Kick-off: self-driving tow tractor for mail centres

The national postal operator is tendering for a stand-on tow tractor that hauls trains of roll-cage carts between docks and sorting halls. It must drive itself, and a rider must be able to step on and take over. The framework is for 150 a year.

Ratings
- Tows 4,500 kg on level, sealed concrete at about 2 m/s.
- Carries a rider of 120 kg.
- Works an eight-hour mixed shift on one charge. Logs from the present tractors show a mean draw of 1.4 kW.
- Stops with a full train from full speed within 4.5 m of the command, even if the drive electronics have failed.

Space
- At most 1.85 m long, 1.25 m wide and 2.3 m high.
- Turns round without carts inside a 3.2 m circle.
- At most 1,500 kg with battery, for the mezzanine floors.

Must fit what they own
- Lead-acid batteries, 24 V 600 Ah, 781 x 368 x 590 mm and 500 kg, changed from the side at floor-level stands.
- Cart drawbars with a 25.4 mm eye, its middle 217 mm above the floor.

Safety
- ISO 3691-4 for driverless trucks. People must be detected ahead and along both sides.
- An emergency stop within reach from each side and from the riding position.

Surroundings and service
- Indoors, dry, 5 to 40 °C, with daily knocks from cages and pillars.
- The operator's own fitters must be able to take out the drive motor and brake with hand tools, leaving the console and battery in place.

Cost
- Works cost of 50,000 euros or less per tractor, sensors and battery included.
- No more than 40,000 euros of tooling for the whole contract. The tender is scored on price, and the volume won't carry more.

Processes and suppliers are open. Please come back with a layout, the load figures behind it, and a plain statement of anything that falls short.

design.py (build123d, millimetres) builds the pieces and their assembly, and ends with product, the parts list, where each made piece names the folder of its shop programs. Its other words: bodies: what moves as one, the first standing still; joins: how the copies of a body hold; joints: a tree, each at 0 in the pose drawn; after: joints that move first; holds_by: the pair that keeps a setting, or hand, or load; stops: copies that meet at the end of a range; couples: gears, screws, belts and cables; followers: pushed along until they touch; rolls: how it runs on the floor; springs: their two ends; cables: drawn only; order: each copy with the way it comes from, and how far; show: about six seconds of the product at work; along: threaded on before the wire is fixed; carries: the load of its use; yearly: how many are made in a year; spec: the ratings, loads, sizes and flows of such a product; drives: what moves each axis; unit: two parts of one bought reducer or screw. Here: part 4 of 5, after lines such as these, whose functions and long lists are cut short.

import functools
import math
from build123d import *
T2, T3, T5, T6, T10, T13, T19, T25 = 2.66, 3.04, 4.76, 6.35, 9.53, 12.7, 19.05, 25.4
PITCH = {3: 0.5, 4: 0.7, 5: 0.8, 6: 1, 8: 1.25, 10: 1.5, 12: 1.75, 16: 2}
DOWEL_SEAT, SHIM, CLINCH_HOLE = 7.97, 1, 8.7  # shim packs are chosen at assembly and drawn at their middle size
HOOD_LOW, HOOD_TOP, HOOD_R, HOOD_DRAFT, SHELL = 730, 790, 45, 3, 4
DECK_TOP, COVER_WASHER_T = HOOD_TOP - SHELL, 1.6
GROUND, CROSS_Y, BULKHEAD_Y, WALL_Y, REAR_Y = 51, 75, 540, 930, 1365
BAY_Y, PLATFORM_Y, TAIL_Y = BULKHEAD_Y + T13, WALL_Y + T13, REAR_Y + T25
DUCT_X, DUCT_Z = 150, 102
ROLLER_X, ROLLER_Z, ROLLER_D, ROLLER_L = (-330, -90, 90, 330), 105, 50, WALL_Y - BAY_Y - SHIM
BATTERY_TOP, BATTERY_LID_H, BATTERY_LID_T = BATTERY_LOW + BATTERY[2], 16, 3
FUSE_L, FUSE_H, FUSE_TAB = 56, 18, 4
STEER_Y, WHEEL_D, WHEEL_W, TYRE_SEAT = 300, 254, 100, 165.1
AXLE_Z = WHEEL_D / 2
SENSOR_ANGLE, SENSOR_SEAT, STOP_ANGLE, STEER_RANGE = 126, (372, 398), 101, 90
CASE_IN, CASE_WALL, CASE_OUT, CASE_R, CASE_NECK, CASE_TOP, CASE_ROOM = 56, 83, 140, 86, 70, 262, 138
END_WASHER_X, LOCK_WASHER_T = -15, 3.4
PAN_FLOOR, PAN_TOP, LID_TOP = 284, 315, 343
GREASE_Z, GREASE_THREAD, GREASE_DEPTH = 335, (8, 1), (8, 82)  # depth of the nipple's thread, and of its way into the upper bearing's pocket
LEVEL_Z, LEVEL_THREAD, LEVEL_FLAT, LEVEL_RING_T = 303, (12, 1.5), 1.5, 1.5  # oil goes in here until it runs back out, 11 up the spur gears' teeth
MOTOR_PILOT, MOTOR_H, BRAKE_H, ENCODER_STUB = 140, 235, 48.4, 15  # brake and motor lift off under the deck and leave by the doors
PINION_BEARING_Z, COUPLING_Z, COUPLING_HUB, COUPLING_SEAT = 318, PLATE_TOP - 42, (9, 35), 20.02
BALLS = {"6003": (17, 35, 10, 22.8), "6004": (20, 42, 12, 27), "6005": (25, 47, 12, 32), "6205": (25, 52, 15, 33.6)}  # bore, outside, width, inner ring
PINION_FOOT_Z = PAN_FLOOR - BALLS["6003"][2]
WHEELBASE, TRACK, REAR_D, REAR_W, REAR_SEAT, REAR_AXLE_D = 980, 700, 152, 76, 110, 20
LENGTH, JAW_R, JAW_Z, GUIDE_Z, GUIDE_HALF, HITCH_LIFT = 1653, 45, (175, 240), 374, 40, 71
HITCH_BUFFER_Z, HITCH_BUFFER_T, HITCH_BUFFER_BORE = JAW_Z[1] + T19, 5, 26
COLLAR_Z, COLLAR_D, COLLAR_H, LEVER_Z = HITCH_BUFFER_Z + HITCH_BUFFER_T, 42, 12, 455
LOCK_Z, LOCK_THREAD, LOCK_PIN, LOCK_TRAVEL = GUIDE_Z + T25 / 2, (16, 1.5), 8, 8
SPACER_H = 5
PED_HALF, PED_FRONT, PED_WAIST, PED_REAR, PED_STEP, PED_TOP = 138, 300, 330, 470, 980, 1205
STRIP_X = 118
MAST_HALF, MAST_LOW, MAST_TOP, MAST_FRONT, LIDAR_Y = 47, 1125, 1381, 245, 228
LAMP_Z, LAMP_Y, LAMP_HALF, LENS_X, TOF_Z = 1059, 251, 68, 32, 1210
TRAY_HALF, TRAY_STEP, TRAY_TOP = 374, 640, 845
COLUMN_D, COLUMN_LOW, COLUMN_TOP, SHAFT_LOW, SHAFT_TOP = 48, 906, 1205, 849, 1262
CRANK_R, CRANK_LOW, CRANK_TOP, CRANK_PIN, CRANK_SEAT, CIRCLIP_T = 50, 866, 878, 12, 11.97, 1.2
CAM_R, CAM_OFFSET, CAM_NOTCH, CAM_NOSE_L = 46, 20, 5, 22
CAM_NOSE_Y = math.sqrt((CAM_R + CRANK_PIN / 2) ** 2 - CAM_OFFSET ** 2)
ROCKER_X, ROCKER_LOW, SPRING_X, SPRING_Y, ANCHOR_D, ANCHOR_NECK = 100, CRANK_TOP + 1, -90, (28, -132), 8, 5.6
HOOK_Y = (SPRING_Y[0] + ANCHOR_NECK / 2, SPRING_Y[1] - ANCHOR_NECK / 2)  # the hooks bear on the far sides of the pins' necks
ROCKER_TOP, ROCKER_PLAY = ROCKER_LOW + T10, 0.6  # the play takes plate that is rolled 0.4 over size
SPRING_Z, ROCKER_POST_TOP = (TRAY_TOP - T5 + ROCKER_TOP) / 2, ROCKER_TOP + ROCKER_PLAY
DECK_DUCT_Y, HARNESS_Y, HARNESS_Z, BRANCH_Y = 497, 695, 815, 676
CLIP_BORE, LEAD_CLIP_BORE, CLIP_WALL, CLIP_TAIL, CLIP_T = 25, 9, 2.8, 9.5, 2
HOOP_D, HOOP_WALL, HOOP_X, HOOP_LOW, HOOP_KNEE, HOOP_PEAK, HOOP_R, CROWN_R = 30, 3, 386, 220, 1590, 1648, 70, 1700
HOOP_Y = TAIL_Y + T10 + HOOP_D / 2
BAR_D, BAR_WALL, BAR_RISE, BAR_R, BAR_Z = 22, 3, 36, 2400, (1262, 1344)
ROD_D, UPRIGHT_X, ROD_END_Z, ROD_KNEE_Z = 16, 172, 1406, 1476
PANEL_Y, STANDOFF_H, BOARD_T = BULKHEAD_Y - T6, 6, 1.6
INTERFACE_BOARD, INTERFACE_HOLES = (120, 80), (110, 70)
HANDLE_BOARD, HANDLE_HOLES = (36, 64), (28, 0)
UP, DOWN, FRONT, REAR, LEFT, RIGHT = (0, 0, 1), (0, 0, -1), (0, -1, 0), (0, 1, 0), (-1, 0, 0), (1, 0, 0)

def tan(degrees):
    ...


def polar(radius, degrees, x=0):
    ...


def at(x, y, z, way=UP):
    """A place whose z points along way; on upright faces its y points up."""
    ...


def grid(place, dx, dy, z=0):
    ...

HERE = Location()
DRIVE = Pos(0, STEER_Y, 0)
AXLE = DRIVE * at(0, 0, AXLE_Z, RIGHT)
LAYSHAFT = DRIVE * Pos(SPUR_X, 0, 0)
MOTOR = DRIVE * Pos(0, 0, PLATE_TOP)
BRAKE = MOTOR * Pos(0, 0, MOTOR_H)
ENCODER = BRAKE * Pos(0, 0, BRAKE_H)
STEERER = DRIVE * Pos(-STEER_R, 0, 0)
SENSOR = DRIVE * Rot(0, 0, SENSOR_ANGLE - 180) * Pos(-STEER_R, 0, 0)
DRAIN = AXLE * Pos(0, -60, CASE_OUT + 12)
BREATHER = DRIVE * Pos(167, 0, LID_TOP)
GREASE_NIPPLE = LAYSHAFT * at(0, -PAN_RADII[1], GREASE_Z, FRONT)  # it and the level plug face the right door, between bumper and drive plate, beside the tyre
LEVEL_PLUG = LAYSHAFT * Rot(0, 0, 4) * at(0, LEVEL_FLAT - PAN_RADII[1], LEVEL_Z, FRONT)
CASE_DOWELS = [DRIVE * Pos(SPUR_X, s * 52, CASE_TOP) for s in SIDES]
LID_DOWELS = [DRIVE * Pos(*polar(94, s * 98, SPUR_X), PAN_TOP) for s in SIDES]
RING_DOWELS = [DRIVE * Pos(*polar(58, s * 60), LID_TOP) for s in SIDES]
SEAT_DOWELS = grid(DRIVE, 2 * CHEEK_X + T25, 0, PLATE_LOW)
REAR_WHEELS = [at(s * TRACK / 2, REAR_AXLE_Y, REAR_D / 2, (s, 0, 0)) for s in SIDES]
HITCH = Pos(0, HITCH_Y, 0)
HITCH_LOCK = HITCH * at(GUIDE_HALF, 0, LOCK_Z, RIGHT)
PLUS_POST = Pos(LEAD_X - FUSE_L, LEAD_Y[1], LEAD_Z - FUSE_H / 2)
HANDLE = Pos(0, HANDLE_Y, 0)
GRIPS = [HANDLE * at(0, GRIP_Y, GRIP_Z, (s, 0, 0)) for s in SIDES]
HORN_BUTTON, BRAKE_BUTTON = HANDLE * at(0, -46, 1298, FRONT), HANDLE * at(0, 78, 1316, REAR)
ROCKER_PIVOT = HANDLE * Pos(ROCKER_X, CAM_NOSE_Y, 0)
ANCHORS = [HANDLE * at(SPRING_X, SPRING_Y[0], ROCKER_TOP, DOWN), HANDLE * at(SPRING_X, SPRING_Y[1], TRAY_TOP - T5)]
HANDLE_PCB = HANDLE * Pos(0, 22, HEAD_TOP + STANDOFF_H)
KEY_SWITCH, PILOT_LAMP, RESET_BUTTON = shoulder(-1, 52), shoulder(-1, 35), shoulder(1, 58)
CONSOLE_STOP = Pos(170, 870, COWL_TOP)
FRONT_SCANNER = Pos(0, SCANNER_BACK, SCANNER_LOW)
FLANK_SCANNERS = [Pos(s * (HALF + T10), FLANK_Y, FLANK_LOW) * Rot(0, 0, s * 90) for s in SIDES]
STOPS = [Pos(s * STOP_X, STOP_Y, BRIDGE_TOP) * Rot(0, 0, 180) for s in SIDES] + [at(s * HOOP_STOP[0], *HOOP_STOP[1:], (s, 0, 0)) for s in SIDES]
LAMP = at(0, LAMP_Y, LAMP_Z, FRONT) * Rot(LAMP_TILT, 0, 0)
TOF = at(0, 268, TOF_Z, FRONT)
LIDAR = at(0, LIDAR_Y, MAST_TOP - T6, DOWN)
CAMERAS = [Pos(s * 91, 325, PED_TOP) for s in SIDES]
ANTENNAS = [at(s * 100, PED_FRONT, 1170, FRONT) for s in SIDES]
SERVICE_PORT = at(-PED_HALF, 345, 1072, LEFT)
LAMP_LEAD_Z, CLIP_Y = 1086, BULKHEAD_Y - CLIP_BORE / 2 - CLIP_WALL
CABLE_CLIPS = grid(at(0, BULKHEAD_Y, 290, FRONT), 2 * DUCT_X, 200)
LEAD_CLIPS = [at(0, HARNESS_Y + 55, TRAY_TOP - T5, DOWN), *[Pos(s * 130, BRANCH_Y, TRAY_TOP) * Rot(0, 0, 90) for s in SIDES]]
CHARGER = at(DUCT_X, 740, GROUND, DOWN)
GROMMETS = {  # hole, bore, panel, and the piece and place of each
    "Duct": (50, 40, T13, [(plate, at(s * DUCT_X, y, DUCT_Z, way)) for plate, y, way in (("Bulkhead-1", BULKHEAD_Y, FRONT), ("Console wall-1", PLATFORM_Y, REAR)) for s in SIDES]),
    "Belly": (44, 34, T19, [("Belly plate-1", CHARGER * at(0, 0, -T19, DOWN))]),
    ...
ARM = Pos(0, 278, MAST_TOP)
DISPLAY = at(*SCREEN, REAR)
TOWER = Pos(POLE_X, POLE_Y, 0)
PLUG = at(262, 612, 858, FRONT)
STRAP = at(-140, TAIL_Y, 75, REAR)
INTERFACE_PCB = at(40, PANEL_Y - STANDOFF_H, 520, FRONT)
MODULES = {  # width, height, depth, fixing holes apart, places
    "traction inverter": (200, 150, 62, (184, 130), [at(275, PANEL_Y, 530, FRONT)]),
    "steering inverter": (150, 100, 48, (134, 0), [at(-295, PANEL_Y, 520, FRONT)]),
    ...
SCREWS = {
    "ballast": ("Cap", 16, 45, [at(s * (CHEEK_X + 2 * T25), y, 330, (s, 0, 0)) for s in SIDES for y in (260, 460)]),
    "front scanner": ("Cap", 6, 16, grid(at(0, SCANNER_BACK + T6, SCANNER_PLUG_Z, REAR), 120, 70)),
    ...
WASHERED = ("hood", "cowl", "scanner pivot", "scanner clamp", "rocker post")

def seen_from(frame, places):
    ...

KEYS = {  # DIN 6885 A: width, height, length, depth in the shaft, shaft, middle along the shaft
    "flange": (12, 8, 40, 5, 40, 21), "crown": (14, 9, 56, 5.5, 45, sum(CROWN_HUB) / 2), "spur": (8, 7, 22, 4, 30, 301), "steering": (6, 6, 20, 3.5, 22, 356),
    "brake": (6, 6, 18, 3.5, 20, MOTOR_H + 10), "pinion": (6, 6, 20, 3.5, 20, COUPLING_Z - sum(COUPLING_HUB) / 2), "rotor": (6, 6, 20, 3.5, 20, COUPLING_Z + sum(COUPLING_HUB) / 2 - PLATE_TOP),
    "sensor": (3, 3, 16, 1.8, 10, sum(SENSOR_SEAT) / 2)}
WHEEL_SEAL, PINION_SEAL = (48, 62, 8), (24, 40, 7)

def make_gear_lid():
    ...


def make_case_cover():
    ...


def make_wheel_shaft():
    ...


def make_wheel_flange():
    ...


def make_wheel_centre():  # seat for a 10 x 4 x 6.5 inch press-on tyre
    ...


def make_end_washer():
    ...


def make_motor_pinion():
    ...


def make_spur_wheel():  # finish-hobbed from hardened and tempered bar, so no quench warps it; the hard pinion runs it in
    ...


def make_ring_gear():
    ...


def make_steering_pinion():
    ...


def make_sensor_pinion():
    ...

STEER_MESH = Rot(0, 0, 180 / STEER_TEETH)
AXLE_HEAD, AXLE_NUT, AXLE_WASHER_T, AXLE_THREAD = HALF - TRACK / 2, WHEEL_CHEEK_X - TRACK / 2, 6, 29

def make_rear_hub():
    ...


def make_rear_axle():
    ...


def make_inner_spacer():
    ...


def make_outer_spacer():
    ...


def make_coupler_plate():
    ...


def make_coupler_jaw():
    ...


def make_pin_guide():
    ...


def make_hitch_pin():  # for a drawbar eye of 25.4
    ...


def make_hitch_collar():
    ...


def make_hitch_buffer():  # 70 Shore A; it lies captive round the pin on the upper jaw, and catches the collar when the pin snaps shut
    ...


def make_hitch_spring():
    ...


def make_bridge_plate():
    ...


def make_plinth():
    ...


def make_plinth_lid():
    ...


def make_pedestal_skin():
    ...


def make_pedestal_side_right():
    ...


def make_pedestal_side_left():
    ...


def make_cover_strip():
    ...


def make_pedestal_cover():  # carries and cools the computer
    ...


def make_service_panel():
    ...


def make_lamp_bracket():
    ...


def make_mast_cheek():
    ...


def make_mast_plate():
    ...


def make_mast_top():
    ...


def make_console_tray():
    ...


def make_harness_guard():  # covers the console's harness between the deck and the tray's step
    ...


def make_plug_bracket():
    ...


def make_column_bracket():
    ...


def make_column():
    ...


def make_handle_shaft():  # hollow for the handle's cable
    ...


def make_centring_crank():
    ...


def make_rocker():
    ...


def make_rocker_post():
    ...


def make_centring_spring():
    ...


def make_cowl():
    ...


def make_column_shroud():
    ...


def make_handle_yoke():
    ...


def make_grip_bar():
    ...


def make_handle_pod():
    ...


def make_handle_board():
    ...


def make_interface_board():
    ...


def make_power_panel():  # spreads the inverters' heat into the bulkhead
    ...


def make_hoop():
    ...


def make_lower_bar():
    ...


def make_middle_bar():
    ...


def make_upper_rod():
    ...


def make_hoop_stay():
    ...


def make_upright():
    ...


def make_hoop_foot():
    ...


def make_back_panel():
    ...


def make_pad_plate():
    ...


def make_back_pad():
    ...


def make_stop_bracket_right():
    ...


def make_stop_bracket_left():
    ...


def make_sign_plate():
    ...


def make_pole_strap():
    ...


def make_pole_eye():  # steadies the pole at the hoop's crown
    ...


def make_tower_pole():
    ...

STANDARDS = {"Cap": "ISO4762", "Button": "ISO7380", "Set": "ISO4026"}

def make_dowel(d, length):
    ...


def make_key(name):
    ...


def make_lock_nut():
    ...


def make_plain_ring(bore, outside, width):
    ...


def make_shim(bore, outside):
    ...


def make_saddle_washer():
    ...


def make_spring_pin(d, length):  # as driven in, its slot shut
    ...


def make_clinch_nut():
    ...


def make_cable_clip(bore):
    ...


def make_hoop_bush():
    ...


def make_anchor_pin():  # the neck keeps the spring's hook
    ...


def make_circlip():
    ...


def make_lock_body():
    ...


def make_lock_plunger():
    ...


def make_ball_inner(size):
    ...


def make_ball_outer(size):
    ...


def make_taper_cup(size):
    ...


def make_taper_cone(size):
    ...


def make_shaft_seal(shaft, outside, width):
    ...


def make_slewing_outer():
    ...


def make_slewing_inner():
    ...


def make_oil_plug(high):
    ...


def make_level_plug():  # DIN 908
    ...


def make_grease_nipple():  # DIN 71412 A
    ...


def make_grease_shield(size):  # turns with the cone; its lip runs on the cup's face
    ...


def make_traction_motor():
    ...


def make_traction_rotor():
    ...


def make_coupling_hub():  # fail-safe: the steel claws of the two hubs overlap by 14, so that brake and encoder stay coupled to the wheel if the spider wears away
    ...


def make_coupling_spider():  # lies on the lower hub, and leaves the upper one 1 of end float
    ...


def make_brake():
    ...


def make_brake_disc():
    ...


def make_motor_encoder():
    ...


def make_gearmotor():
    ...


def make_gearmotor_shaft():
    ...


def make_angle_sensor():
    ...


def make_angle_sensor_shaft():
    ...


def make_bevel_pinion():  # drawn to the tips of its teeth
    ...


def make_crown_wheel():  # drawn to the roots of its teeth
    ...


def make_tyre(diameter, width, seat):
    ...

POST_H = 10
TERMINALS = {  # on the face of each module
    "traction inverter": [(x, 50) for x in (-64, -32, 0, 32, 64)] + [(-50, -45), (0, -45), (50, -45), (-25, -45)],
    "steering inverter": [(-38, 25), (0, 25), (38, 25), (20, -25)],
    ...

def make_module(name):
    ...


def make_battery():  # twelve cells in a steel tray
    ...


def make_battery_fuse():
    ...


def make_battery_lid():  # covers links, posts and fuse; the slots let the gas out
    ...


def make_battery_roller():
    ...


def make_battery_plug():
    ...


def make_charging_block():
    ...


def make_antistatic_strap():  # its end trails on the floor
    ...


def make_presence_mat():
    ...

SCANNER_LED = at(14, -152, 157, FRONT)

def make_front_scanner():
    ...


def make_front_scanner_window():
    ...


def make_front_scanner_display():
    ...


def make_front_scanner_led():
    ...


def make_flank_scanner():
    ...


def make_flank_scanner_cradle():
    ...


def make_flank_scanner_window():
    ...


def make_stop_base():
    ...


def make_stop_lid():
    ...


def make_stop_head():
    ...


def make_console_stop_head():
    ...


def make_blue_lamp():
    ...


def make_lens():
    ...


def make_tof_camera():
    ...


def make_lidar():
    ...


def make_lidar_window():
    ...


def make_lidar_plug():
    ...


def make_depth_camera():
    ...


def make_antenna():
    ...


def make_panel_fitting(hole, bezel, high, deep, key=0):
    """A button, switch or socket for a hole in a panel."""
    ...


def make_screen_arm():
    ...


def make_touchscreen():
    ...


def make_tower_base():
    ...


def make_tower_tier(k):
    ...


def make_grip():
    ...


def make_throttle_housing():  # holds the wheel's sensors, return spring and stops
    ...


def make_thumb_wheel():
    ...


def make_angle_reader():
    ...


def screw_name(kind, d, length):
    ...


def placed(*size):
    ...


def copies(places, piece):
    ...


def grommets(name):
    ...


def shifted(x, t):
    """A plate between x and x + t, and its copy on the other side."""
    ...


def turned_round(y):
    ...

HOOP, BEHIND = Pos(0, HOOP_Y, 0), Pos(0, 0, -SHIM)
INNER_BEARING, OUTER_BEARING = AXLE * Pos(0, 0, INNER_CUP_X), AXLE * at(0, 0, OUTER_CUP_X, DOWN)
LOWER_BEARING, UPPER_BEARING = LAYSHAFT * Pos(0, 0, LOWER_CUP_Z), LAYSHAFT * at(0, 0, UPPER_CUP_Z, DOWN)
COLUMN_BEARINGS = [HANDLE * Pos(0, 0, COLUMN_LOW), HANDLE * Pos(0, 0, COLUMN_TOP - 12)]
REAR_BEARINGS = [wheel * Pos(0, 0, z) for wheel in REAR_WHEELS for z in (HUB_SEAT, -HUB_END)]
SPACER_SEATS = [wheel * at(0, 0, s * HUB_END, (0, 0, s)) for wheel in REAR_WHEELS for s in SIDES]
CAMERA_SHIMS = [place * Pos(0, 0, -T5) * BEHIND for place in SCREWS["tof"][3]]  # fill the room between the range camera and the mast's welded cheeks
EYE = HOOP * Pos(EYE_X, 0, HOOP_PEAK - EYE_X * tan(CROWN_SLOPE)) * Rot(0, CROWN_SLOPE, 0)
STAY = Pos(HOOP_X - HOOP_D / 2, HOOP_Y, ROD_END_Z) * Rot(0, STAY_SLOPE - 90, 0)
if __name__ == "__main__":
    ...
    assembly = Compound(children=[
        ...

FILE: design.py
        DRIVE * make_gear_lid(),  # Gear lid-1
        AXLE * make_case_cover(),  # Case cover-1
        *copies([place * Pos(0, 0, -11) for place in CASE_DOWELS + LID_DOWELS + RING_DOWELS + SEAT_DOWELS], make_dowel(8, 24)),  # Case dowel
        DRAIN * make_plain_ring(10.2, 14, 1),  # Drain ring-1
        DRAIN * Pos(0, 0, 1) * make_oil_plug(6),  # Drain plug-1
        BREATHER * make_oil_plug(11),  # Breather-1
        LEVEL_PLUG * make_plain_ring(12.2, 16, LEVEL_RING_T),  # Level ring-1
        LEVEL_PLUG * Pos(0, 0, LEVEL_RING_T) * make_level_plug(),  # Level plug-1
        GREASE_NIPPLE * make_grease_nipple(),  # Grease nipple-1
        AXLE * make_wheel_shaft(),  # Wheel shaft-1
        AXLE * make_crown_wheel(),  # Crown wheel-1
        AXLE * make_key("crown"),  # Crown key-1
        AXLE * make_key("flange"),  # Flange key-1
        AXLE * make_wheel_flange(),  # Wheel flange-1
        AXLE * make_end_washer(),  # End washer-1
        DRIVE * at(END_WASHER_X, 0, AXLE_Z, LEFT) * make_plain_ring(17, 25.4, LOCK_WASHER_T),  # Lock washer-1
        AXLE * make_wheel_centre(),  # Wheel centre-1
        AXLE * make_tyre(WHEEL_D, WHEEL_W, TYRE_SEAT),  # Drive tyre-1
        INNER_BEARING * BEHIND * make_shim(70, 90),  # Inner shim-1
        OUTER_BEARING * BEHIND * make_shim(63, 80),  # Outer shim-1
        LOWER_BEARING * BEHIND * make_shim(50, 62),  # Lower shim-1
        UPPER_BEARING * BEHIND * make_shim(42, 52),  # Upper shim-1
        INNER_BEARING * make_taper_cup("30210"),  # Inner bearing cup-1
        INNER_BEARING * make_taper_cone("30210"),  # Inner bearing cone-1
        OUTER_BEARING * make_taper_cup("30208"),  # Outer bearing cup-1
        OUTER_BEARING * make_taper_cone("30208"),  # Outer bearing cone-1
        AXLE * Pos(0, 0, CASE_IN) * make_shaft_seal(*WHEEL_SEAL),  # Wheel seal-1
        LAYSHAFT * make_bevel_pinion(),  # Bevel pinion-1
        LAYSHAFT * make_key("spur"),  # Spur key-1
        LAYSHAFT * make_spur_wheel(),  # Spur wheel-1
        LOWER_BEARING * make_taper_cup("32007"),  # Lower bearing cup-1
        LOWER_BEARING * make_taper_cone("32007"),  # Lower bearing cone-1
        UPPER_BEARING * make_taper_cup("30205"),  # Upper bearing cup-1
        UPPER_BEARING * make_taper_cone("30205"),  # Upper bearing cone-1
        UPPER_BEARING * make_grease_shield("30205"),  # Grease shield-1
        DRIVE * Pos(0, 0, PINION_FOOT_Z) * make_ball_outer("6003"),  # Bearing 6003 outer-1
        DRIVE * Pos(0, 0, PINION_FOOT_Z) * make_ball_inner("6003"),  # Bearing 6003 inner-1
        DRIVE * make_motor_pinion(),  # Motor pinion-1
        DRIVE * Pos(0, 0, PINION_BEARING_Z) * make_ball_outer("6005"),  # Bearing 6005 outer-1
        DRIVE * Pos(0, 0, PINION_BEARING_Z) * make_ball_inner("6005"),  # Bearing 6005 inner-1
        DRIVE * make_key("pinion"),  # Pinion key-1
        MOTOR * make_key("rotor"),  # Rotor key-1
        *copies([DRIVE * at(0, 0, COUPLING_Z, way) for way in (DOWN, UP)], make_coupling_hub()),  # Coupling hub
        DRIVE * Pos(0, 0, COUPLING_Z) * make_coupling_spider(),  # Coupling spider-1
        DRIVE * at(0, 0, LID_TOP, DOWN) * make_shaft_seal(*PINION_SEAL),  # Pinion seal-1
        DRIVE * make_ring_gear(),  # Ring gear-1
        DRIVE * make_slewing_outer(),  # Slewing outer ring-1
        DRIVE * make_slewing_inner(),  # Slewing inner ring-1
        MOTOR * make_traction_motor(),  # Traction motor-1
        MOTOR * make_traction_rotor(),  # Traction rotor-1
        BRAKE * make_brake(),  # Brake-1
        BRAKE * make_brake_disc(),  # Brake disc-1
        MOTOR * make_key("brake"),  # Brake key-1
        ENCODER * make_motor_encoder(),  # Motor encoder-1
        ENCODER * Pos(0, 0, 1) * make_plain_ring(12, 18, 23),  # Motor encoder hub-1
        STEERER * make_gearmotor(),  # Steering motor-1
        STEERER * STEER_MESH * make_gearmotor_shaft(),  # Steering motor shaft-1
        STEERER * STEER_MESH * make_key("steering"),  # Steering key-1
        STEERER * STEER_MESH * make_steering_pinion(),  # Steering pinion-1
        STEERER * Pos(0, 0, LID_TOP - 5) * make_plain_ring(8.4, 32, 3),  # Pinion washer-1
        SENSOR * make_angle_sensor(),  # Steering encoder-1
        SENSOR * STEER_MESH * make_angle_sensor_shaft(),  # Steering encoder shaft-1
        SENSOR * STEER_MESH * make_sensor_pinion(),  # Sensor pinion-1
        SENSOR * STEER_MESH * make_key("sensor"),  # Sensor key-1
        SENSOR * at(0, 0, SENSOR_SEAT[0], DOWN) * make_plain_ring(4.3, 14, 1),  # Sensor washer-1
        *copies(REAR_WHEELS, make_rear_hub()),  # Rear hub

        *copies(REAR_WHEELS, make_tyre(REAR_D, REAR_W, REAR_SEAT)),  # Rear tyre
        *copies(REAR_WHEELS, make_rear_axle()),  # Rear axle
        *copies(REAR_WHEELS, make_inner_spacer()),  # Inner spacer
        *copies(SPACER_SEATS, make_outer_spacer()),  # Outer spacer
        *copies(SPACER_SEATS, make_shim(25, 35)),  # Axle shim
        *copies(REAR_BEARINGS, make_ball_outer("6205")),  # Bearing 6205 outer
        *copies(REAR_BEARINGS, make_ball_inner("6205")),  # Bearing 6205 inner
        *copies([wheel * at(0, 0, AXLE_NUT, DOWN) for wheel in REAR_WHEELS], make_plain_ring(17, 40, AXLE_WASHER_T)),  # Axle washer
        *copies([wheel * at(0, 0, AXLE_NUT - AXLE_WASHER_T, DOWN) for wheel in REAR_WHEELS], make_lock_nut()),  # Axle nut
        HERE * make_coupler_plate(),  # Coupler plate-1
        *copies([Pos(0, 0, z) for z in JAW_Z], make_coupler_jaw()),  # Coupler jaw
        HERE * make_pin_guide(),  # Pin guide-1
        HITCH * make_hitch_pin(),  # Hitch pin-1
        HITCH * make_hitch_collar(),  # Hitch collar-1
        HITCH * Pos(0, 0, HITCH_BUFFER_Z) * make_hitch_buffer(),  # Hitch buffer-1
        HITCH * at(-20, 0, COLLAR_Z + COLLAR_H / 2, RIGHT) * make_spring_pin(6, 40),  # Collar pin-1
        HITCH * at(-40, 0, LEVER_Z, RIGHT) * make_dowel(8, 80),  # Release lever-1
        HITCH * Pos(0, 0, COLLAR_Z + COLLAR_H) * make_hitch_spring(),  # Hitch spring-1
        HITCH_LOCK * make_lock_body(),  # Hitch lock-1
        HITCH_LOCK * make_lock_plunger(),  # Hitch lock plunger-1
        *copies([at(x, BAY_Y, ROLLER_Z, REAR) for x in ROLLER_X], make_battery_roller()),  # Battery roller
        *copies([at(x, WALL_Y - SHIM, ROLLER_Z, REAR) for x in ROLLER_X], make_shim(10, 16)),  # Roller shim
        HERE * make_battery(),  # Battery-1
        PLUS_POST * make_battery_fuse(),  # Battery fuse-1
        HERE * make_battery_lid(),  # Battery lid-1
        HERE * make_plug_bracket(),  # Plug bracket-1
        PLUG * make_battery_plug(),  # Battery plug-1
        CHARGER * make_charging_block(),  # Charging block-1
        STRAP * make_antistatic_strap(),  # Antistatic strap-1
        HERE * make_presence_mat(),  # Presence mat-1
        HERE * make_power_panel(),  # Power panel-1
        *copies(MODULES["traction inverter"][4], make_module("traction inverter")),  # Traction inverter
        *copies(MODULES["steering inverter"][4], make_module("steering inverter")),  # Steering inverter
        *copies(MODULES["safety controller"][4], make_module("safety controller")),  # Safety controller
        *copies(MODULES["converter"][4], make_module("converter")),  # Converter
        *copies(MODULES["contactor"][4], make_module("contactor")),  # Contactor
        *copies(MODULES["fuse holder"][4], make_module("fuse holder")),  # Fuse holder
        *copies(MODULES["charge fuse"][4], make_module("charge fuse")),  # Charge fuse
        *copies(MODULES["key relay"][4], make_module("key relay")),  # Key relay
        *copies(MODULES["brake relay"][4], make_module("brake relay")),  # Brake relay
        *copies(MODULES["fuse block"][4], make_module("fuse block")),  # Fuse block
        *copies(MODULES["horn"][4], make_module("horn")),  # Horn
        *copies(MODULES["computer"][4], make_module("computer")),  # Computer
        *copies(MODULES["switch"][4], make_module("switch")),  # Ethernet switch
        *copies(MODULES["inertial sensor"][4], make_module("inertial sensor")),  # Inertial sensor
        INTERFACE_PCB * make_interface_board(),  # Interface board-1
        HANDLE_PCB * make_handle_board(),  # Handle board-1
        *copies(grid(INTERFACE_PCB, *INTERFACE_HOLES, -STANDOFF_H) + grid(HANDLE_PCB, *HANDLE_HOLES, -STANDOFF_H), make_plain_ring(3.2, 6, STANDOFF_H)),  # Board spacer
        FRONT_SCANNER * make_front_scanner(),  # Front scanner-1
        FRONT_SCANNER * make_front_scanner_window(),  # Front scanner window-1
        FRONT_SCANNER * make_front_scanner_display(),  # Front scanner display-1
        FRONT_SCANNER * SCANNER_LED * make_front_scanner_led(),  # Front scanner lens-1
        *copies(FLANK_SCANNERS, make_flank_scanner()),  # Flank scanner
        *copies(FLANK_SCANNERS, make_flank_scanner_cradle()),  # Flank scanner cradle
        *copies(FLANK_SCANNERS, make_flank_scanner_window()),  # Flank scanner window
        *copies([place * Pos(0, 0, -T5 - SPACER_H) for place in SCREWS["bridge"][3]], make_plain_ring(6.4, 20, SPACER_H)),  # Bridge spacer
        HERE * make_bridge_plate(),  # Bridge plate-1
        HERE * make_plinth(),  # Plinth-1
        HERE * make_plinth_lid(),  # Plinth lid-1
        HERE * make_pedestal_skin(),  # Pedestal skin-1
        HERE * make_pedestal_side_right(),  # Pedestal side right-1
        HERE * make_pedestal_side_left(),  # Pedestal side left-1
        *copies(shifted(STRIP_X, PED_HALF - T5 - STRIP_X), make_cover_strip()),  # Cover strip
        HERE * make_pedestal_cover(),  # Pedestal cover-1
        HERE * make_service_panel(),  # Service panel-1
        SERVICE_PORT * make_panel_fitting(22, 30, 13, 22),  # Service socket-1
        *copies(shifted(MAST_HALF - T5, T5), make_mast_cheek()),  # Mast cheek
        HERE * make_mast_top(),  # Mast top-1
        HERE * make_mast_plate(),  # Mast plate-1
        HERE * make_lamp_bracket(),  # Lamp bracket-1
        LAMP * make_blue_lamp(),  # Blue lamp-1
        *copies(grid(LAMP, 2 * LENS_X, 0), make_lens()),  # Blue lens
        TOF * make_tof_camera(),  # Range camera-1
        *copies(CAMERA_SHIMS, make_shim(5, 10)),  # Camera shim
        LIDAR * make_lidar(),  # Lidar-1
        LIDAR * make_lidar_window(),  # Lidar window-1
        LIDAR * make_lidar_plug(),  # Lidar plug-1
        *copies(CAMERAS, make_depth_camera()),  # Depth camera
        *copies(ANTENNAS, make_antenna()),  # Antenna
        ARM * make_screen_arm(),  # Screen arm-1
        DISPLAY * make_touchscreen(),  # Touchscreen-1
        *copies(STOPS, make_stop_base()),  # Stop station base
        *copies(STOPS, make_stop_lid()),  # Stop station lid
        *copies(STOPS, make_stop_head()),  # Stop button
        HERE * make_console_tray(),  # Console tray-1
        HERE * make_harness_guard(),  # Harness guard-1
        HERE * make_column_bracket(),  # Column bracket-1
        HANDLE * make_column(),  # Column-1
        *copies(COLUMN_BEARINGS, make_ball_outer("6004")),  # Bearing 6004 outer
        *copies(COLUMN_BEARINGS, make_ball_inner("6004")),  # Bearing 6004 inner
        HERE * make_cowl(),  # Cowl-1
        KEY_SWITCH * make_panel_fitting(22, 34, 12, 45, key=20),  # Key switch-1
        RESET_BUTTON * make_panel_fitting(22, 30, 9, 45),  # Reset button-1
        PILOT_LAMP * make_panel_fitting(16, 19, 8, 25),  # Pilot lamp-1
        CONSOLE_STOP * make_panel_fitting(22, 60, 11, 47),  # Console stop-1
        CONSOLE_STOP * make_console_stop_head(),  # Console stop button-1
        *copies([SERVICE_PORT * at(0, 0, -T5, DOWN), KEY_SWITCH * at(0, 0, -SHELL - 0.8, DOWN), RESET_BUTTON * at(0, 0, -SHELL - 0.8, DOWN), CONSOLE_STOP * at(0, 0, -SHELL, DOWN)], make_plain_ring(22, 30, 5)),  # Panel nut
        HANDLE * make_column_shroud(),  # Column shroud-1
        HANDLE * make_handle_shaft(),  # Handle shaft-1
        HANDLE * make_centring_crank(),  # Centring crank-1
        HANDLE * Pos(0, -CRANK_R, CRANK_TOP - 40) * make_dowel(CRANK_PIN, 40),  # Crank pin-1
        HANDLE * Pos(0, 0, COLUMN_LOW - SHIM) * make_shim(20, 28),  # Column shim-1
        HANDLE * Pos(0, 0, CRANK_LOW - CIRCLIP_T) * make_circlip(),  # Shaft circlip-1
        HANDLE * make_rocker(),  # Rocker-1
        ROCKER_PIVOT * make_rocker_post(),  # Rocker post-1
        HANDLE * at(0, CAM_NOSE_Y, ROCKER_TOP, DOWN) * make_dowel(CRANK_PIN, CAM_NOSE_L),  # Rocker nose-1
        *copies(ANCHORS, make_anchor_pin()),  # Anchor pin
        HANDLE * at(SPRING_X, HOOK_Y[0], SPRING_Z, FRONT) * make_centring_spring(),  # Centring spring-1
        HANDLE * Pos(0, 0, SHAFT_LOW + 1) * make_plain_ring(20.05, 41, 10),  # Handle encoder ring-1
        HANDLE * make_angle_reader(),  # Handle encoder reader-1
        HANDLE * make_handle_yoke(),  # Handle yoke-1
        GRIPS[0] * make_grip_bar(),  # Grip bar-1
        *copies(GRIPS, make_grip()),  # Grip
        *copies(GRIPS, make_thumb_wheel()),  # Thumb wheel
        *copies(GRIPS, make_throttle_housing()),  # Throttle housing
        HANDLE * make_handle_pod(),  # Handle pod-1
        HORN_BUTTON * make_panel_fitting(16, 30, 9, 18),  # Horn button-1
        BRAKE_BUTTON * make_panel_fitting(16, 24, 9, 18),  # Brake button-1
        *copies([place * at(0, 0, -wall, DOWN) for place, wall in ((HORN_BUTTON, 3), (BRAKE_BUTTON, 4), (PILOT_LAMP, SHELL + 0.42))], make_plain_ring(16, 22, 4)),  # Button nut
        HOOP * make_hoop(),  # Hoop-1
        *copies(grid(HOOP, 2 * HOOP_X, 0, HOOP_LOW), make_hoop_bush()),  # Hoop bush
        HOOP * Pos(0, 0, BAR_Z[0]) * make_lower_bar(),  # Lower bar-1
        HOOP * Pos(0, 0, BAR_Z[1]) * make_middle_bar(),  # Middle bar-1
        HOOP * Pos(0, 0, ROD_KNEE_Z + 2) * make_upper_rod(),  # Upper rod-1
        *copies([side * STAY for side in turned_round(HOOP_Y)], make_hoop_stay()),  # Hoop stay
        *copies([side * HOOP * Pos(UPRIGHT_X, 0, 0) for side in turned_round(HOOP_Y)], make_upright()),  # Upright
        *copies(shifted(HOOP_X, 0), make_hoop_foot()),  # Hoop foot
        HERE * make_back_panel(),  # Back panel-1
        HERE * make_pad_plate(),  # Pad plate-1
        HERE * make_back_pad(),  # Back pad-1
        HERE * make_stop_bracket_right(),  # Stop bracket right-1
        HERE * make_stop_bracket_left(),  # Stop bracket left-1
        HERE * make_sign_plate(),  # Sign plate-1
        HERE * make_pole_strap(),  # Pole strap-1
        EYE * make_pole_eye(),  # Pole eye-1
        TOWER * make_tower_pole(),  # Tower pole-1
        *copies(SCREWS["pole"][3], make_saddle_washer()),  # Pole washer
        TOWER * make_tower_base(),  # Tower base-1
        TOWER * make_tower_tier(0),  # Red tier-1
        TOWER * make_tower_tier(1),  # Blue tier-1
        TOWER * make_tower_tier(2),  # White tier-1
        TOWER * make_tower_tier(3),  # Amber tier-1
        *grommets("Duct"),  # Duct grommet
        *grommets("Belly"),  # Belly grommet
        *grommets("Rail"),  # Rail grommet
        *grommets("Deck"),  # Deck grommet
        *grommets("Pedestal"),  # Pedestal grommet
        *grommets("Mast"),  # Mast grommet
        *grommets("Lamp"),  # Lamp grommet
        *grommets("Tray"),  # Tray grommet
        *copies(CABLE_CLIPS, make_cable_clip(CLIP_BORE)),  # Cable clip
        *copies(LEAD_CLIPS, make_cable_clip(LEAD_CLIP_BORE)),  # Lead clip
        *copies([place * at(0, 0, -2 * T3, DOWN) for name in ("service panel", "lamp bracket", "pad") for place in SCREWS[name][3]], make_clinch_nut()),  # Clinch nut
        *placed("Button", 5, 12),  # Button screw M5x12
        *placed("Button", 5, 16),  # Button screw M5x16
        *placed("Button", 5, 25),  # Button screw M5x25
        *placed("Button", 6, 8),  # Button screw M6x8
        *placed("Button", 6, 12),  # Button screw M6x12
        *placed("Button", 6, 16),  # Button screw M6x16
        *placed("Button", 6, 20),  # Button screw M6x20
        *placed("Button", 8, 16),  # Button screw M8x16
        *placed("Button", 8, 20),  # Button screw M8x20
        *placed("Button", 10, 20),  # Button screw M10x20
        *placed("Button", 10, 25),  # Button screw M10x25
        *placed("Cap", 3, 12),  # Cap screw M3x12
        *placed("Cap", 4, 8),  # Cap screw M4x8
        *placed("Cap", 4, 10),  # Cap screw M4x10
        *placed("Cap", 4, 45),  # Cap screw M4x45
        *placed("Cap", 5, 10),  # Cap screw M5x10
        *placed("Cap", 5, 12),  # Cap screw M5x12
        *placed("Cap", 5, 30),  # Cap screw M5x30
        *placed("Cap", 6, 12),  # Cap screw M6x12
        *placed("Cap", 6, 16),  # Cap screw M6x16
        *placed("Cap", 6, 25),  # Cap screw M6x25
        *placed("Cap", 6, 40),  # Cap screw M6x40
        *placed("Cap", 6, 55),  # Cap screw M6x55
        *placed("Cap", 6, 60),  # Cap screw M6x60
        *placed("Cap", 8, 16),  # Cap screw M8x16
        *placed("Cap", 8, 20),  # Cap screw M8x20
        *placed("Cap", 8, 25),  # Cap screw M8x25
        *placed("Cap", 8, 35),  # Cap screw M8x35
        *placed("Cap", 10, 30),  # Cap screw M10x30
        *placed("Cap", 10, 40),  # Cap screw M10x40
        *placed("Cap", 10, 45),  # Cap screw M10x45
        *placed("Cap", 12, 16),  # Cap screw M12x16
        *placed("Cap", 12, 30),  # Cap screw M12x30
        *placed("Cap", 12, 35),  # Cap screw M12x35
        *placed("Cap", 16, 40),  # Cap screw M16x40
        *placed("Cap", 16, 45),  # Cap screw M16x45
        *placed("Dog", 8, 16),  # Dog screw M8x16
        *placed("Set", 8, 12),  # Set screw M8x12
    ])


# ---------------------------------------------------------------- product

def one(*names):
    return [f"{name}-1" for name in names]


def many(name, count, first=1):
    return [f"{name}-{k}" for k in range(first, first + count)]


def screws(name):
    """The copies in a set of screws."""
    size, names = SCREWS[name][:3], list(SCREWS)
    before = sum(len(SCREWS[other][3]) for other in names[:names.index(name)] if SCREWS[other][:3] == size)
    return many(screw_name(*size), len(SCREWS[name][3]), before + 1)


def put(what, way=UP, travel=150):
    return {"put": [what] if isinstance(what, str) else what, "from": list(way), "travel": travel}


def first(*what):
    return {"put": list(what)}


def group(name, *steps):
    return {"group": name, "steps": list(steps)}


def axis_of(place):
    return tuple(round(v, 5) for v in Plane(place).z_dir)


def fasten(*names):
    """One step for each way from which the screws of these sets come."""
    ways = {}
    for name in names:
        for copy, place in zip(screws(name), SCREWS[name][3]):
            ways.setdefault((axis_of(place), SCREWS[name][2]), []).append(copy)
    return [put(what, way, length + 2) for (way, length), what in ways.items()]


def washered(*names):
    """The washer under each screw of these sets, and then the screws."""
    seats = [(name, place) for name in WASHERED for place in SCREWS[name][3]]
    return [*[put(f"Cover washer-{k + 1}", axis_of(place), 20) for k, (name, place) in enumerate(seats) if name in names], *fasten(*names)]


def push_in(*names):
    return [put(f"{name} grommet-{k + 1}", axis_of(place), 35) for name in names for k, (_, place) in enumerate(GROMMETS[name][3])]


def threads(name, frame, grip, count=None):
    """The tapped holes that a bought unit has for a set of screws."""
    _, d, length, places = SCREWS[name]
    return [{"male": False, "d": d, "pitch": PITCH[d], "from": list((p * Pos(0, 0, -grip)).position), "to": list((p * Pos(0, 0, -length - 1.5 * PITCH[d])).position)}
            for p in seen_from(frame, places[:count])]


def thread(male, d, pitch, start, end):
    return {"male": male, "d": d, "pitch": pitch, "from": [0, 0, start], "to": [0, 0, end]}


def made(material, finish, *names):
    return {name: {"folder": name.lower().replace(" ", "_"), "material": material, "finish": finish} for name in names}


def unit(bought, *parts):
    """The pieces of one bought unit: name, material, finish, grams and, if it has any, threads."""
    return {name: {"bought": bought, "material": material, "finish": finish, "grams": grams, **({"threads": rest[0]} if rest else {})} for name, material, finish, grams, *rest in parts}


def joined(how, base, *others):
    return [[other, base, how] for other in others]


def terminal(name, k, copy=0):
    return tuple((MODULES[name][4][copy] * Pos(*TERMINALS[name][k], MODULES[name][2] + POST_H)).position)


def out(name, k, y=415, copy=0):
    """From a terminal straight forward to y."""
    x, face, z = terminal(name, k, copy)
    return [(x, face, z), (x, y, z)]


def into(*where, **copy):
    return out(*where, **copy)[::-1]


def pad(x, y, forward=440):
    """From a plug on the interface board straight forward."""
    point = (INTERFACE_PCB * Pos(x, y, BOARD_T)).position
    return [tuple(point), (point.X, forward, point.Z)]


def cable(d, *corners, finish="black rubber", body="frame", last=None):
    """A cable through corners, each rounded to a little over three diameters."""
    points = [Vector(corner) for corner in corners]
    ways = [(b - a).normalized() for a, b in zip(points, points[1:])]
    through = [[body, points[0], ways[0]]]
    for corner, a, b in zip(points[1:], ways, ways[1:]):
        reach = max(3.2 * d * tan(a.get_angle(b) / 2), d)
        through += [[body, corner - a * reach, a], [body, corner + b * reach, b]]
    return {"d": d, "finish": finish, "through": through + [[last or body, points[-1], ways[-1]]]}


def in_pod(x, y, *corners):
    """A ribbon from a plug on the handle board through corners that are measured from the handlebar's axis."""
    return cable(1.2, *[HANDLE.position + corner for corner in ((x, y, HANDLE_PCB.position.Z + BOARD_T), (x, y, corners[0][2]), *corners)], finish="#8c8e90 rubber", body="handlebar")


def under_battery(dx, dz):
    """Down behind the drive plate and back through the left duct."""
    x, z = dx - DUCT_X, DUCT_Z + 4 + dz
    return [(x - 20, 430, 505), (x, CLIP_Y - dz, 438), (x, CLIP_Y - dz, z), (x, 990, z)]


HARNESS = {  # where each lead lies in the console's bundle, across and upward
    "handle": (0, -5), "encoder": (4.5, -2), "reset": (4, 2.4), "stop": (0, 0.2), "mode": (-4.5, -2), "key feed": (-4, 2.4), "enable": (0, 4.6)}


def to_console(lead):
    """Up through the deck, to the level of the grommet in the tray's step."""
    x, up = HARNESS[lead]
    low = DECK_TOP - 38 + up
    return [(x, DECK_DUCT_Y - 40, low), (x, DECK_DUCT_Y - up, low), (x, DECK_DUCT_Y - up, HARNESS_Z + up)]


def under_cowl(lead, side):
    """On through the tray's step and top, and out through the clip on that side."""
    x, up = HARNESS[lead]
    dy, dz = polar(2.4, 90 + 120 * list(HARNESS).index(lead))
    branch = [(side * reach, BRANCH_Y + dy, TRAY_TOP + LEAD_CLIP_BORE / 2 + CLIP_WALL + dz) for reach in (60, 196)]
    return [*to_console(lead), (x, HARNESS_Y - up, HARNESS_Z + up), (x, HARNESS_Y - up, TRAY_TOP + 25 + up), *branch]


def from_behind(place, across=0):
    """To a contact block at the back of a switch in the cowl."""
    return [(place * Pos(0, across, z)).position for z in (-75, -45)]


BLACK, GREEN, DARK, RED = "#1d1e22 paint", "#72dc52 paint", "#222328 plastic", "#b02018 rubber"
STEEL, ZINC, YELLOW = "mild steel S235", "zinc steel", "#e8bb1c plastic"
SAFETY = "safety controller"
TYRE = "polyurethane on a steel band"
FRAME = ["Bulkhead", "Belly plate", "Side rail", "Console wall", "Floor bar", "Rear plate", "Wheel cheek", "Drive cheek", "Cross plate", "Skirt",
         "Scanner cradle", "Cradle gusset", "Scanner hood", "Door post", "Bumper wing right", "Bumper wing left", "Bumper end right", "Bumper end left", "Bumper top"]

pieces = {
    **made(STEEL, BLACK, *FRAME, "Drive plate", "Ballast", "Floor plate", "Flank bracket", "Deck", "Bridge plate", "Plinth", "Plinth lid", "Pedestal skin", "Pedestal side right", "Pedestal side left",
           "Cover strip", "Service panel", "Mast cheek", "Mast top", "Lamp bracket", "Console tray", "Plug bracket", "Column bracket", "Column", "Lower bar", "Middle bar", "Upper rod", "Hoop stay",
           "Upright", "Hoop foot", "Back panel", "Pad plate", "Stop bracket right", "Stop bracket left", "Pole strap", "Pole eye",
           "Scanner bracket", "Fan bracket", "Tail guard", "Mast plate"),
    **made(STEEL, ZINC, "Rocker"),
    **made("brass C360", "brass", "Rocker post"),
    **made(STEEL, GREEN, "Door right", "Door left", "Door lip"),
    **made("structural steel S355", BLACK, "Coupler plate", "Coupler jaw", "Pin guide", "Hoop", "Tower pole", "Battery gate", "Scanner guard", "Scanner bow"),
    **made("aluminium 5052-H32", BLACK, "Pedestal cover"),
    **made("ABS", "#72dc52 plastic", "Hood right", "Hood left"),
    **made("ABS", DARK, "Cowl"),
    **made("ASA", DARK, "Column shroud", "Handle pod"),
    **made("foam", "#38393f plastic", "Back pad"),  # self-skinning polyurethane
    **made("ductile iron", "dark grey paint", "Gear case", "Gear pan", "Gear lid", "Case cover", "Wheel centre", "Rear hub"),  # cut from continuous-cast bar
    **made("case-hardening steel 16MnCr5", "steel", "Motor pinion", "Steering pinion"),
    **made("alloy steel 42CrMo4", "steel", "Wheel shaft", "Spur wheel", "Ring gear", "Handle shaft"),  # bar as sold, hardened and tempered
    **made("alloy steel 42CrMo4", ZINC, "Rear axle", "Hitch pin"),
    **made("steel C45", ZINC, "Wheel flange", "End washer", "Inner spacer", "Outer spacer", "Hitch collar", "Stop pin"),
    **made("steel C45", "blackened steel", "Centring crank"),
    **made("acetal (POM)", "white plastic", "Sensor pinion"),
    **made("spring steel", "steel", "Hitch spring", "Centring spring"),
    **made("aluminium A356", GREEN, "Handle yoke"),
    **made("aluminium 6061-T6", "aluminium", "Grip bar"),
    **made("aluminium 5052-H32", "aluminium", "Power panel", "Sign plate"),
    **made("FR4", "green plastic", "Interface board", "Handle board"),
    **made(STEEL, BLACK, "Harness guard", "Skirt bead"),
    **made("rubber PU", "black rubber", "Hitch buffer"),
    **{screw_name(kind, d, length): {"bought": f"{STANDARDS[kind]} M{d}x{length}", "finish": "blackened steel" if kind == "Button" else ZINC} for kind, d, length, _ in SCREWS.values() if kind in STANDARDS},
    **unit("set screw with dog point ISO 4028 M8 x 16", ("Dog screw M8x16", "steel", "blackened steel", 4.5, [thread(True, 8, 1.25, 0, -12)])),
    **{name: {"bought": f"ISO2338 {size}"} for name, size in (("Case dowel", "8x24"), ("Deck dowel", "8x16"), ("Release lever", "8x80"))},
    **unit("hardened dowel pin ISO 8734 12 x 40", ("Crank pin", "hardened steel", "ground steel", 35)),
    **unit("hardened dowel pin ISO 8734 12 x 22", ("Rocker nose", "hardened steel", "ground steel", 19)),
    **unit("shaft circlip DIN 471 20 x 1.2, groove 19 x 1.3", ("Shaft circlip", "spring steel", "blackened steel", 1.3)),
    **unit("fail-safe claw coupling 55 x 70, steel hubs, keyed bores 20, 35 N m rated, 70 N m peak", ("Coupling hub", "steel", "steel", 460), ("Coupling spider", "TPU", "orange plastic", 22)),
    **unit("index plunger M16x1.5, pin 8, travel 8, no rest position", ("Hitch lock", "steel", ZINC, 35, [thread(True, *LOCK_THREAD, 0, -26)]), ("Hitch lock plunger", "hardened steel and PA6", "black plastic", 35)),
    **unit("rubber buffer 40 x 20 with stud M8 x 10, 350 N/mm", ("Gate buffer", "rubber NR", "black rubber", 50, [thread(True, 8, 1.25, 0, -10)])),
    **unit("self-adhesive rubber pad 25 x 9 x 5", ("Door rest", "rubber", "#8c8e90 rubber", 1.4)),
    **unit("slotted spring pin ISO 8752 6 x 40", ("Collar pin", "spring steel", "blackened steel", 5.5)),
    **{f"{name} shim": {"bought": f"shim ring {size} x {SHIM}, steel, DIN 988", "material": "steel", "finish": "steel"} for name, size in
       (("Inner", "70 x 90"), ("Outer", "63 x 80"), ("Lower", "50 x 62"), ("Upper", "42 x 52"), ("Axle", "25 x 35"), ("Column", "20 x 28"), ("Roller", "10 x 16"), ("Scanner", "6 x 12"), ("Camera", "5 x 10"))},
    **unit("copper sealing ring 10 x 14 x 1", ("Drain ring", "copper", "copper", 0.6)),
    **unit("rubber-lined steel P-clip for a bundle of 25, M6", ("Cable clip", "steel and rubber", ZINC, 18)),
    **unit("rubber-lined steel P-clip for a bundle of 9, M6", ("Lead clip", "steel and rubber", ZINC, 9)),
    "Clinch nut": {"bought": "CLINCH M6"},
    **{f"Bearing {size} {ring}": {"bought": f"BEARING {size}"} for size in BALLS for ring in ("inner", "outer")},
    "Axle nut": {"bought": "ISO7040 M16"},
    **{f"{name.capitalize()} key": {"bought": f"parallel key DIN 6885 A {w} x {h} x {length}", "material": "steel C45", "finish": "steel"} for name, (w, h, length, *_) in KEYS.items()},
    **unit("large washer ISO 7093 M10, 10.5 x 30 x 2.5", ("Door washer", "steel", "blackened steel", 12)),
    **unit("large washer ISO 7093 M6, 6.4 x 18 x 1.6", ("Cover washer", "steel", "blackened steel", 2.8)),
    **unit("saddle washer 5.5 x 18 x 4 for a 20 tube", ("Pole washer", "aluminium", "aluminium", 3)),
    **unit("thick washer DIN 7349, 17 x 40 x 6", ("Axle washer", "steel", ZINC, 48)),
    **unit("grooved pin with neck DIN 1469, 8 x 28", ("Anchor pin", "steel", "steel", 10)),
    **{f"{name} grommet": {"bought": f"rubber grommet for a hole of {hole} mm", "material": "rubber EPDM", "finish": "black rubber"} for name, (hole, *_) in GROMMETS.items()},
    **unit("ribbed rubber cable bush for tube dia. 30 x 3", ("Hoop bush", "rubber EPDM", "black rubber", 4)),
    **unit("wedge-locking washer pair DIN 25201 M16, 17 x 25.4 x 3.4", ("Lock washer", "steel", ZINC, 7)),
    **unit("shaft end washer 8.4 x 32 x 3", ("Pinion washer", "steel", ZINC, 18)),
    **unit("shaft end washer 4.3 x 14 x 1", ("Sensor washer", "steel", ZINC, 1.1)),
    **unit("spacer sleeve 6.4 x 20 x 5", ("Bridge spacer", "steel", ZINC, 10)),
    **unit("spacer sleeve 3.2 x 6 x 6", ("Board spacer", "PA6", "white plastic", 0.2)),
    **unit("knurled panel nut M22 x 1", ("Panel nut", "PA6", "black plastic", 2, [thread(False, 22, 1, 0, 5)])),
    **unit("knurled panel nut M16 x 1", ("Button nut", "PA6", "black plastic", 1, [thread(False, 16, 1, 0, 4)])),
    **unit("magnetic drain plug M10", ("Drain plug", "steel", ZINC, 13, [thread(True, 10, 1.5, 0, -12)])),
    **unit("breather plug M10 with splash baffle", ("Breather", "brass", "brass", 18, [thread(True, 10, 1.5, 0, -12)])),
    **unit("screw plug DIN908 M12x1.5, steel, hexagon socket 6", ("Level plug", "steel", ZINC, 13.4, [thread(True, *LEVEL_THREAD, -2.25, -12)])),
    **unit("flat sealing ring DIN 7603 12 x 16 x 1.5, copper, for M12", ("Level ring", "copper", "copper", 1.1)),
    **unit("grease nipple M8x1, DIN 71412 A, straight", ("Grease nipple", "steel", ZINC, 4.4, [thread(True, *GREASE_THREAD, 0, -5.5)])),
    **unit("steel grease shield 25 x 51 x 3.5 for a tapered roller bearing, Nilos type AV", ("Grease shield", "steel", ZINC, 4.5)),
    **unit("tapered roller bearing ISO 355 T3DB050, 76 kN", ("Inner bearing cup", "bearing steel 100Cr6", "ground steel", 175), ("Inner bearing cone", "bearing steel 100Cr6", "ground steel", 365)),
    **unit("tapered roller bearing ISO 355 T3DB040, 62 kN", ("Outer bearing cup", "bearing steel 100Cr6", "ground steel", 139), ("Outer bearing cone", "bearing steel 100Cr6", "ground steel", 281)),
    **unit("tapered roller bearing ISO 355 T4CC035, 43 kN", ("Lower bearing cup", "bearing steel 100Cr6", "ground steel", 80), ("Lower bearing cone", "bearing steel 100Cr6", "ground steel", 150)),
    **unit("tapered roller bearing ISO 355 T3CC025, 31 kN", ("Upper bearing cup", "bearing steel 100Cr6", "ground steel", 52), ("Upper bearing cone", "bearing steel 100Cr6", "ground steel", 100)),
    **unit("sealed slewing bearing with crossed rollers, bore 160, outside 295, static 173 kN", ("Slewing outer ring", "bearing steel", "ground steel", 6546),
           ("Slewing inner ring", "bearing steel", "ground steel", 4854, threads("ring to bearing", DRIVE, 17))),
    **unit("rotary shaft seal 48 x 62 x 8, type A, nbr", ("Wheel seal", "rubber NBR", "black rubber", 18)),
    **unit("rotary shaft seal 24 x 40 x 7, type A, nbr", ("Pinion seal", "rubber NBR", "black rubber", 10)),
    **unit("lapped spiral bevel gearbox set 7:38, module 3.5, case-hardened", ("Bevel pinion", "steel", "ground steel", 1300), ("Crown wheel", "steel", "ground steel", 2300)),
    **unit("press-on tyre 254 x 100 x 165.1, polyurethane on a steel band, 1,400 kg", ("Drive tyre", TYRE, "black rubber", 5200)),
    **unit("press-on tyre 152 x 76 x 110, polyurethane on a steel band, 700 kg", ("Rear tyre", TYRE, "black rubber", 1400)),
    **unit("AC induction traction motor 24 V 3 kW, 3000 rpm, with speed and winding sensors", ("Traction motor", "steel and aluminium", "grey paint", 21000, threads("brake", MOTOR, BRAKE_H)), ("Traction rotor", "steel", "steel", 9500)),
    **unit("spring-applied brake 16 N m, 24 V 30 W, keyed bore 20, with encoder mount", ("Brake", "steel", ZINC, 2350, threads("encoder", BRAKE, 3)), ("Brake disc", "steel", "dark grey paint", 255)),
    **unit("two-channel safety encoder 58, hollow shaft 12 with clamp ring, 24 V", ("Motor encoder", "aluminium", "aluminium", 255), ("Motor encoder hub", "stainless steel", "steel", 25)),
    **unit("servo gear motor 24 V 300 W, 3000 rpm, planetary 40:1, with resolver", ("Steering motor", "steel and aluminium", "dark grey paint", 5200),
           ("Steering motor shaft", "steel", "steel", 650, threads("steering pinion", STEERER, 4))),
    **unit("two-channel absolute multi-turn encoder 58, keyed shaft 10, 24 V", ("Steering encoder", "aluminium", "aluminium", 350),
           ("Steering encoder shaft", "stainless steel", "steel", 55, threads("sensor pinion", SENSOR, 1))),
    **unit("magnetic encoder ring and dual reader 41, bore 20, absolute", ("Handle encoder ring", "steel", "steel", 70), ("Handle encoder reader", "PBT", "black plastic", 30)),
    **unit("lead-acid traction battery 24 V 600 Ah in a steel tray, with vented lid and 400 A fuse on the plus post", ("Battery", "lead cells, steel tray", "#2a2b2e paint", 500000,
           threads("battery fuse", HERE, FUSE_TAB) + threads("battery lid", HERE, BATTERY_LID_T)),
           ("Battery fuse", "ceramic and copper", "white plastic", 60), ("Battery lid", "PP", DARK, 900)),
    **unit("battery roller 50 x 376, wall 5, on 6203 ball bearings, ends tapped M10, 600 kg", ("Battery roller", "steel", ZINC, 2800, [thread(False, 10, 1.5, 0, 22), thread(False, 10, 1.5, ROLLER_L, ROLLER_L - 22)])),

    **unit("two-pole battery connector 350 A, mated pair", ("Battery plug", "PC", DARK, 620)),
    **unit("charging contact plate, two poles, 24 V 200 A", ("Charging block", "PA6 and copper", "black plastic", 570)),
    **unit("antistatic strap 24 x 160", ("Antistatic strap", "rubber", "black rubber", 18)),
    **unit("pressure-sensitive safety mat 780 x 400, two channels", ("Presence mat", "rubber NBR", "black rubber", 5200)),
    **unit("AC traction inverter 24 V 350 A with key input and precharge, safe torque off and brake output, CAN", ("Traction inverter", "aluminium and PC", "black plastic", 2800)),
    **unit("servo drive 24 V 40 A with inrush limiter and safe torque off, CAN", ("Steering inverter", "aluminium and PC", "black plastic", 900)),
    **unit("safety controller with motion module, PL d, 24 V 10 W", ("Safety controller", "PC", YELLOW, 750)),
    **unit("isolated DC-DC converter 24 V to 24 V 200 W, fused, with 24 V enable input", ("Converter", "aluminium", "aluminium", 450)),
    **unit("main contactor 24 V 250 A with mirror contact", ("Contactor", "PBT and copper", "black plastic", 700)),
    **unit("fuse holder with 355 A fuse", ("Fuse holder", "PBT and copper", "black plastic", 180)),
    **unit("fuse holder with 175 A fuse", ("Charge fuse", "PBT and copper", "black plastic", 170)),
    **unit("two-pole power relay 24 V 70 A", ("Key relay", "PBT and copper", "black plastic", 160)),
    **unit("two-channel safety relay 24 V 6 A, two force-guided NO contacts in series, with feedback contact and varistor", ("Brake relay", "PBT and copper", YELLOW, 190)),
    **unit("axial fan 120 x 120 x 38, 24 V, 185 m3/h", ("Fan frame", "PBT-GF30", "black plastic", 180), ("Fan rotor", "PBT-GF30 and steel", "black plastic", 124)),
    **unit("fuse block with minus bar and fuses of 50 A, 15 A, 15 A, 10 A and 2 A", ("Fuse block", "PBT and copper", "black plastic", 200)),
    **unit("horn 24 V 15 W, 80 dB", ("Horn", "steel", "black paint", 250)),
    **unit("fanless industrial computer 24 V 60 W with dual-band Wi-Fi and powered ports", ("Computer", "aluminium", "aluminium", 3200)),
    **unit("Ethernet hub 24 V 5 W", ("Ethernet switch", "aluminium", "grey paint", 350)),
    **unit("inertial sensor 5 V 1 W", ("Inertial sensor", "aluminium", "orange paint", 90)),
    **unit("safety laser scanner 190 degrees, 155 x 185 x 160, 24 V 19 W", ("Front scanner", "aluminium", "#e0b818 paint", 2700, threads("front scanner", FRONT_SCANNER, T13)),
           ("Front scanner window", "PC", "#0c0c10 plastic", 570), ("Front scanner display", "PC", "#0c0c10 plastic", 29), ("Front scanner lens", "PC", "#b8f060 plastic", 1)),
    **unit("safety laser scanner 270 degrees, 102 x 152 x 106, 24 V 8 W, in its mounting kit", ("Flank scanner", "aluminium", "#e0b818 paint", 950),
           ("Flank scanner cradle", "aluminium", BLACK, 450, threads("flank scanner", FLANK_SCANNERS[0], T10, 2)), ("Flank scanner window", "PC", "#0c0c10 plastic", 250)),
    **unit("twin blue LED spot lamp 24 V 10 W", ("Blue lamp", "aluminium", "#1a2060 paint", 480, threads("lamp", LAMP, T3)), ("Blue lens", "PC", "#b9c8ff plastic", 25)),
    **unit("time-of-flight camera 24 V 10 W", ("Range camera", "aluminium", "aluminium", 400, threads("tof", TOF, T5 + SHIM))),
    **unit("navigation lidar 72 x 80, 24 V 8 W, with angled plug", ("Lidar", "aluminium", "aluminium", 350, threads("lidar", LIDAR, T6)), ("Lidar window", "PC", "#6a3468 plastic", 300), ("Lidar plug", "PA6", DARK, 40)),
    **unit("stereo depth camera 90 x 31 x 30, 5 V 3 W", ("Depth camera", "aluminium", "#303136 paint", 110, threads("camera", CAMERAS[0], T3, 2))),
    **unit("low-profile dual-band Wi-Fi antenna", ("Antenna", "ASA", DARK, 60, threads("antenna", ANTENNAS[0], T3, 2))),
    **unit("double ball arm 330 with VESA 75 plate", ("Screen arm", "aluminium", BLACK, 850)),
    **unit("touchscreen 24 V 8 W, VESA 75", ("Touchscreen", "aluminium and glass", BLACK, 700, threads("screen", DISPLAY, 4))),
    **unit("boxed emergency stop button with yellow collar, 2 NC, 24 V 3 A", ("Stop station base", "ABS", "#45484c plastic", 71), ("Stop station lid", "ABS", YELLOW, 54), ("Stop button", "PA6", "#c8202c plastic", 14)),
    **unit("Ethernet service socket 22 mm with cap", ("Service socket", "zinc", "chrome", 40, [thread(True, 22, 1, 0, -15)])),
    **unit("key selector switch 22 mm, off, auto and manual, with two mode contacts and a supply contact", ("Key switch", "zinc", "chrome", 90, [thread(True, 22, 1, 0, -15)])),
    **unit("reset push button 22 mm, 1 NO", ("Reset button", "zinc", "chrome", 60, [thread(True, 22, 1, 0, -15)])),
    **unit("horn push button 16 mm, 1 NO", ("Horn button", "PA6", "#f08a30 plastic", 12, [thread(True, 16, 1, 0, -12)])),
    **unit("brake push button 16 mm, 2 NC", ("Brake button", "PA6", "#c8202c plastic", 12, [thread(True, 16, 1, 0, -12)])),
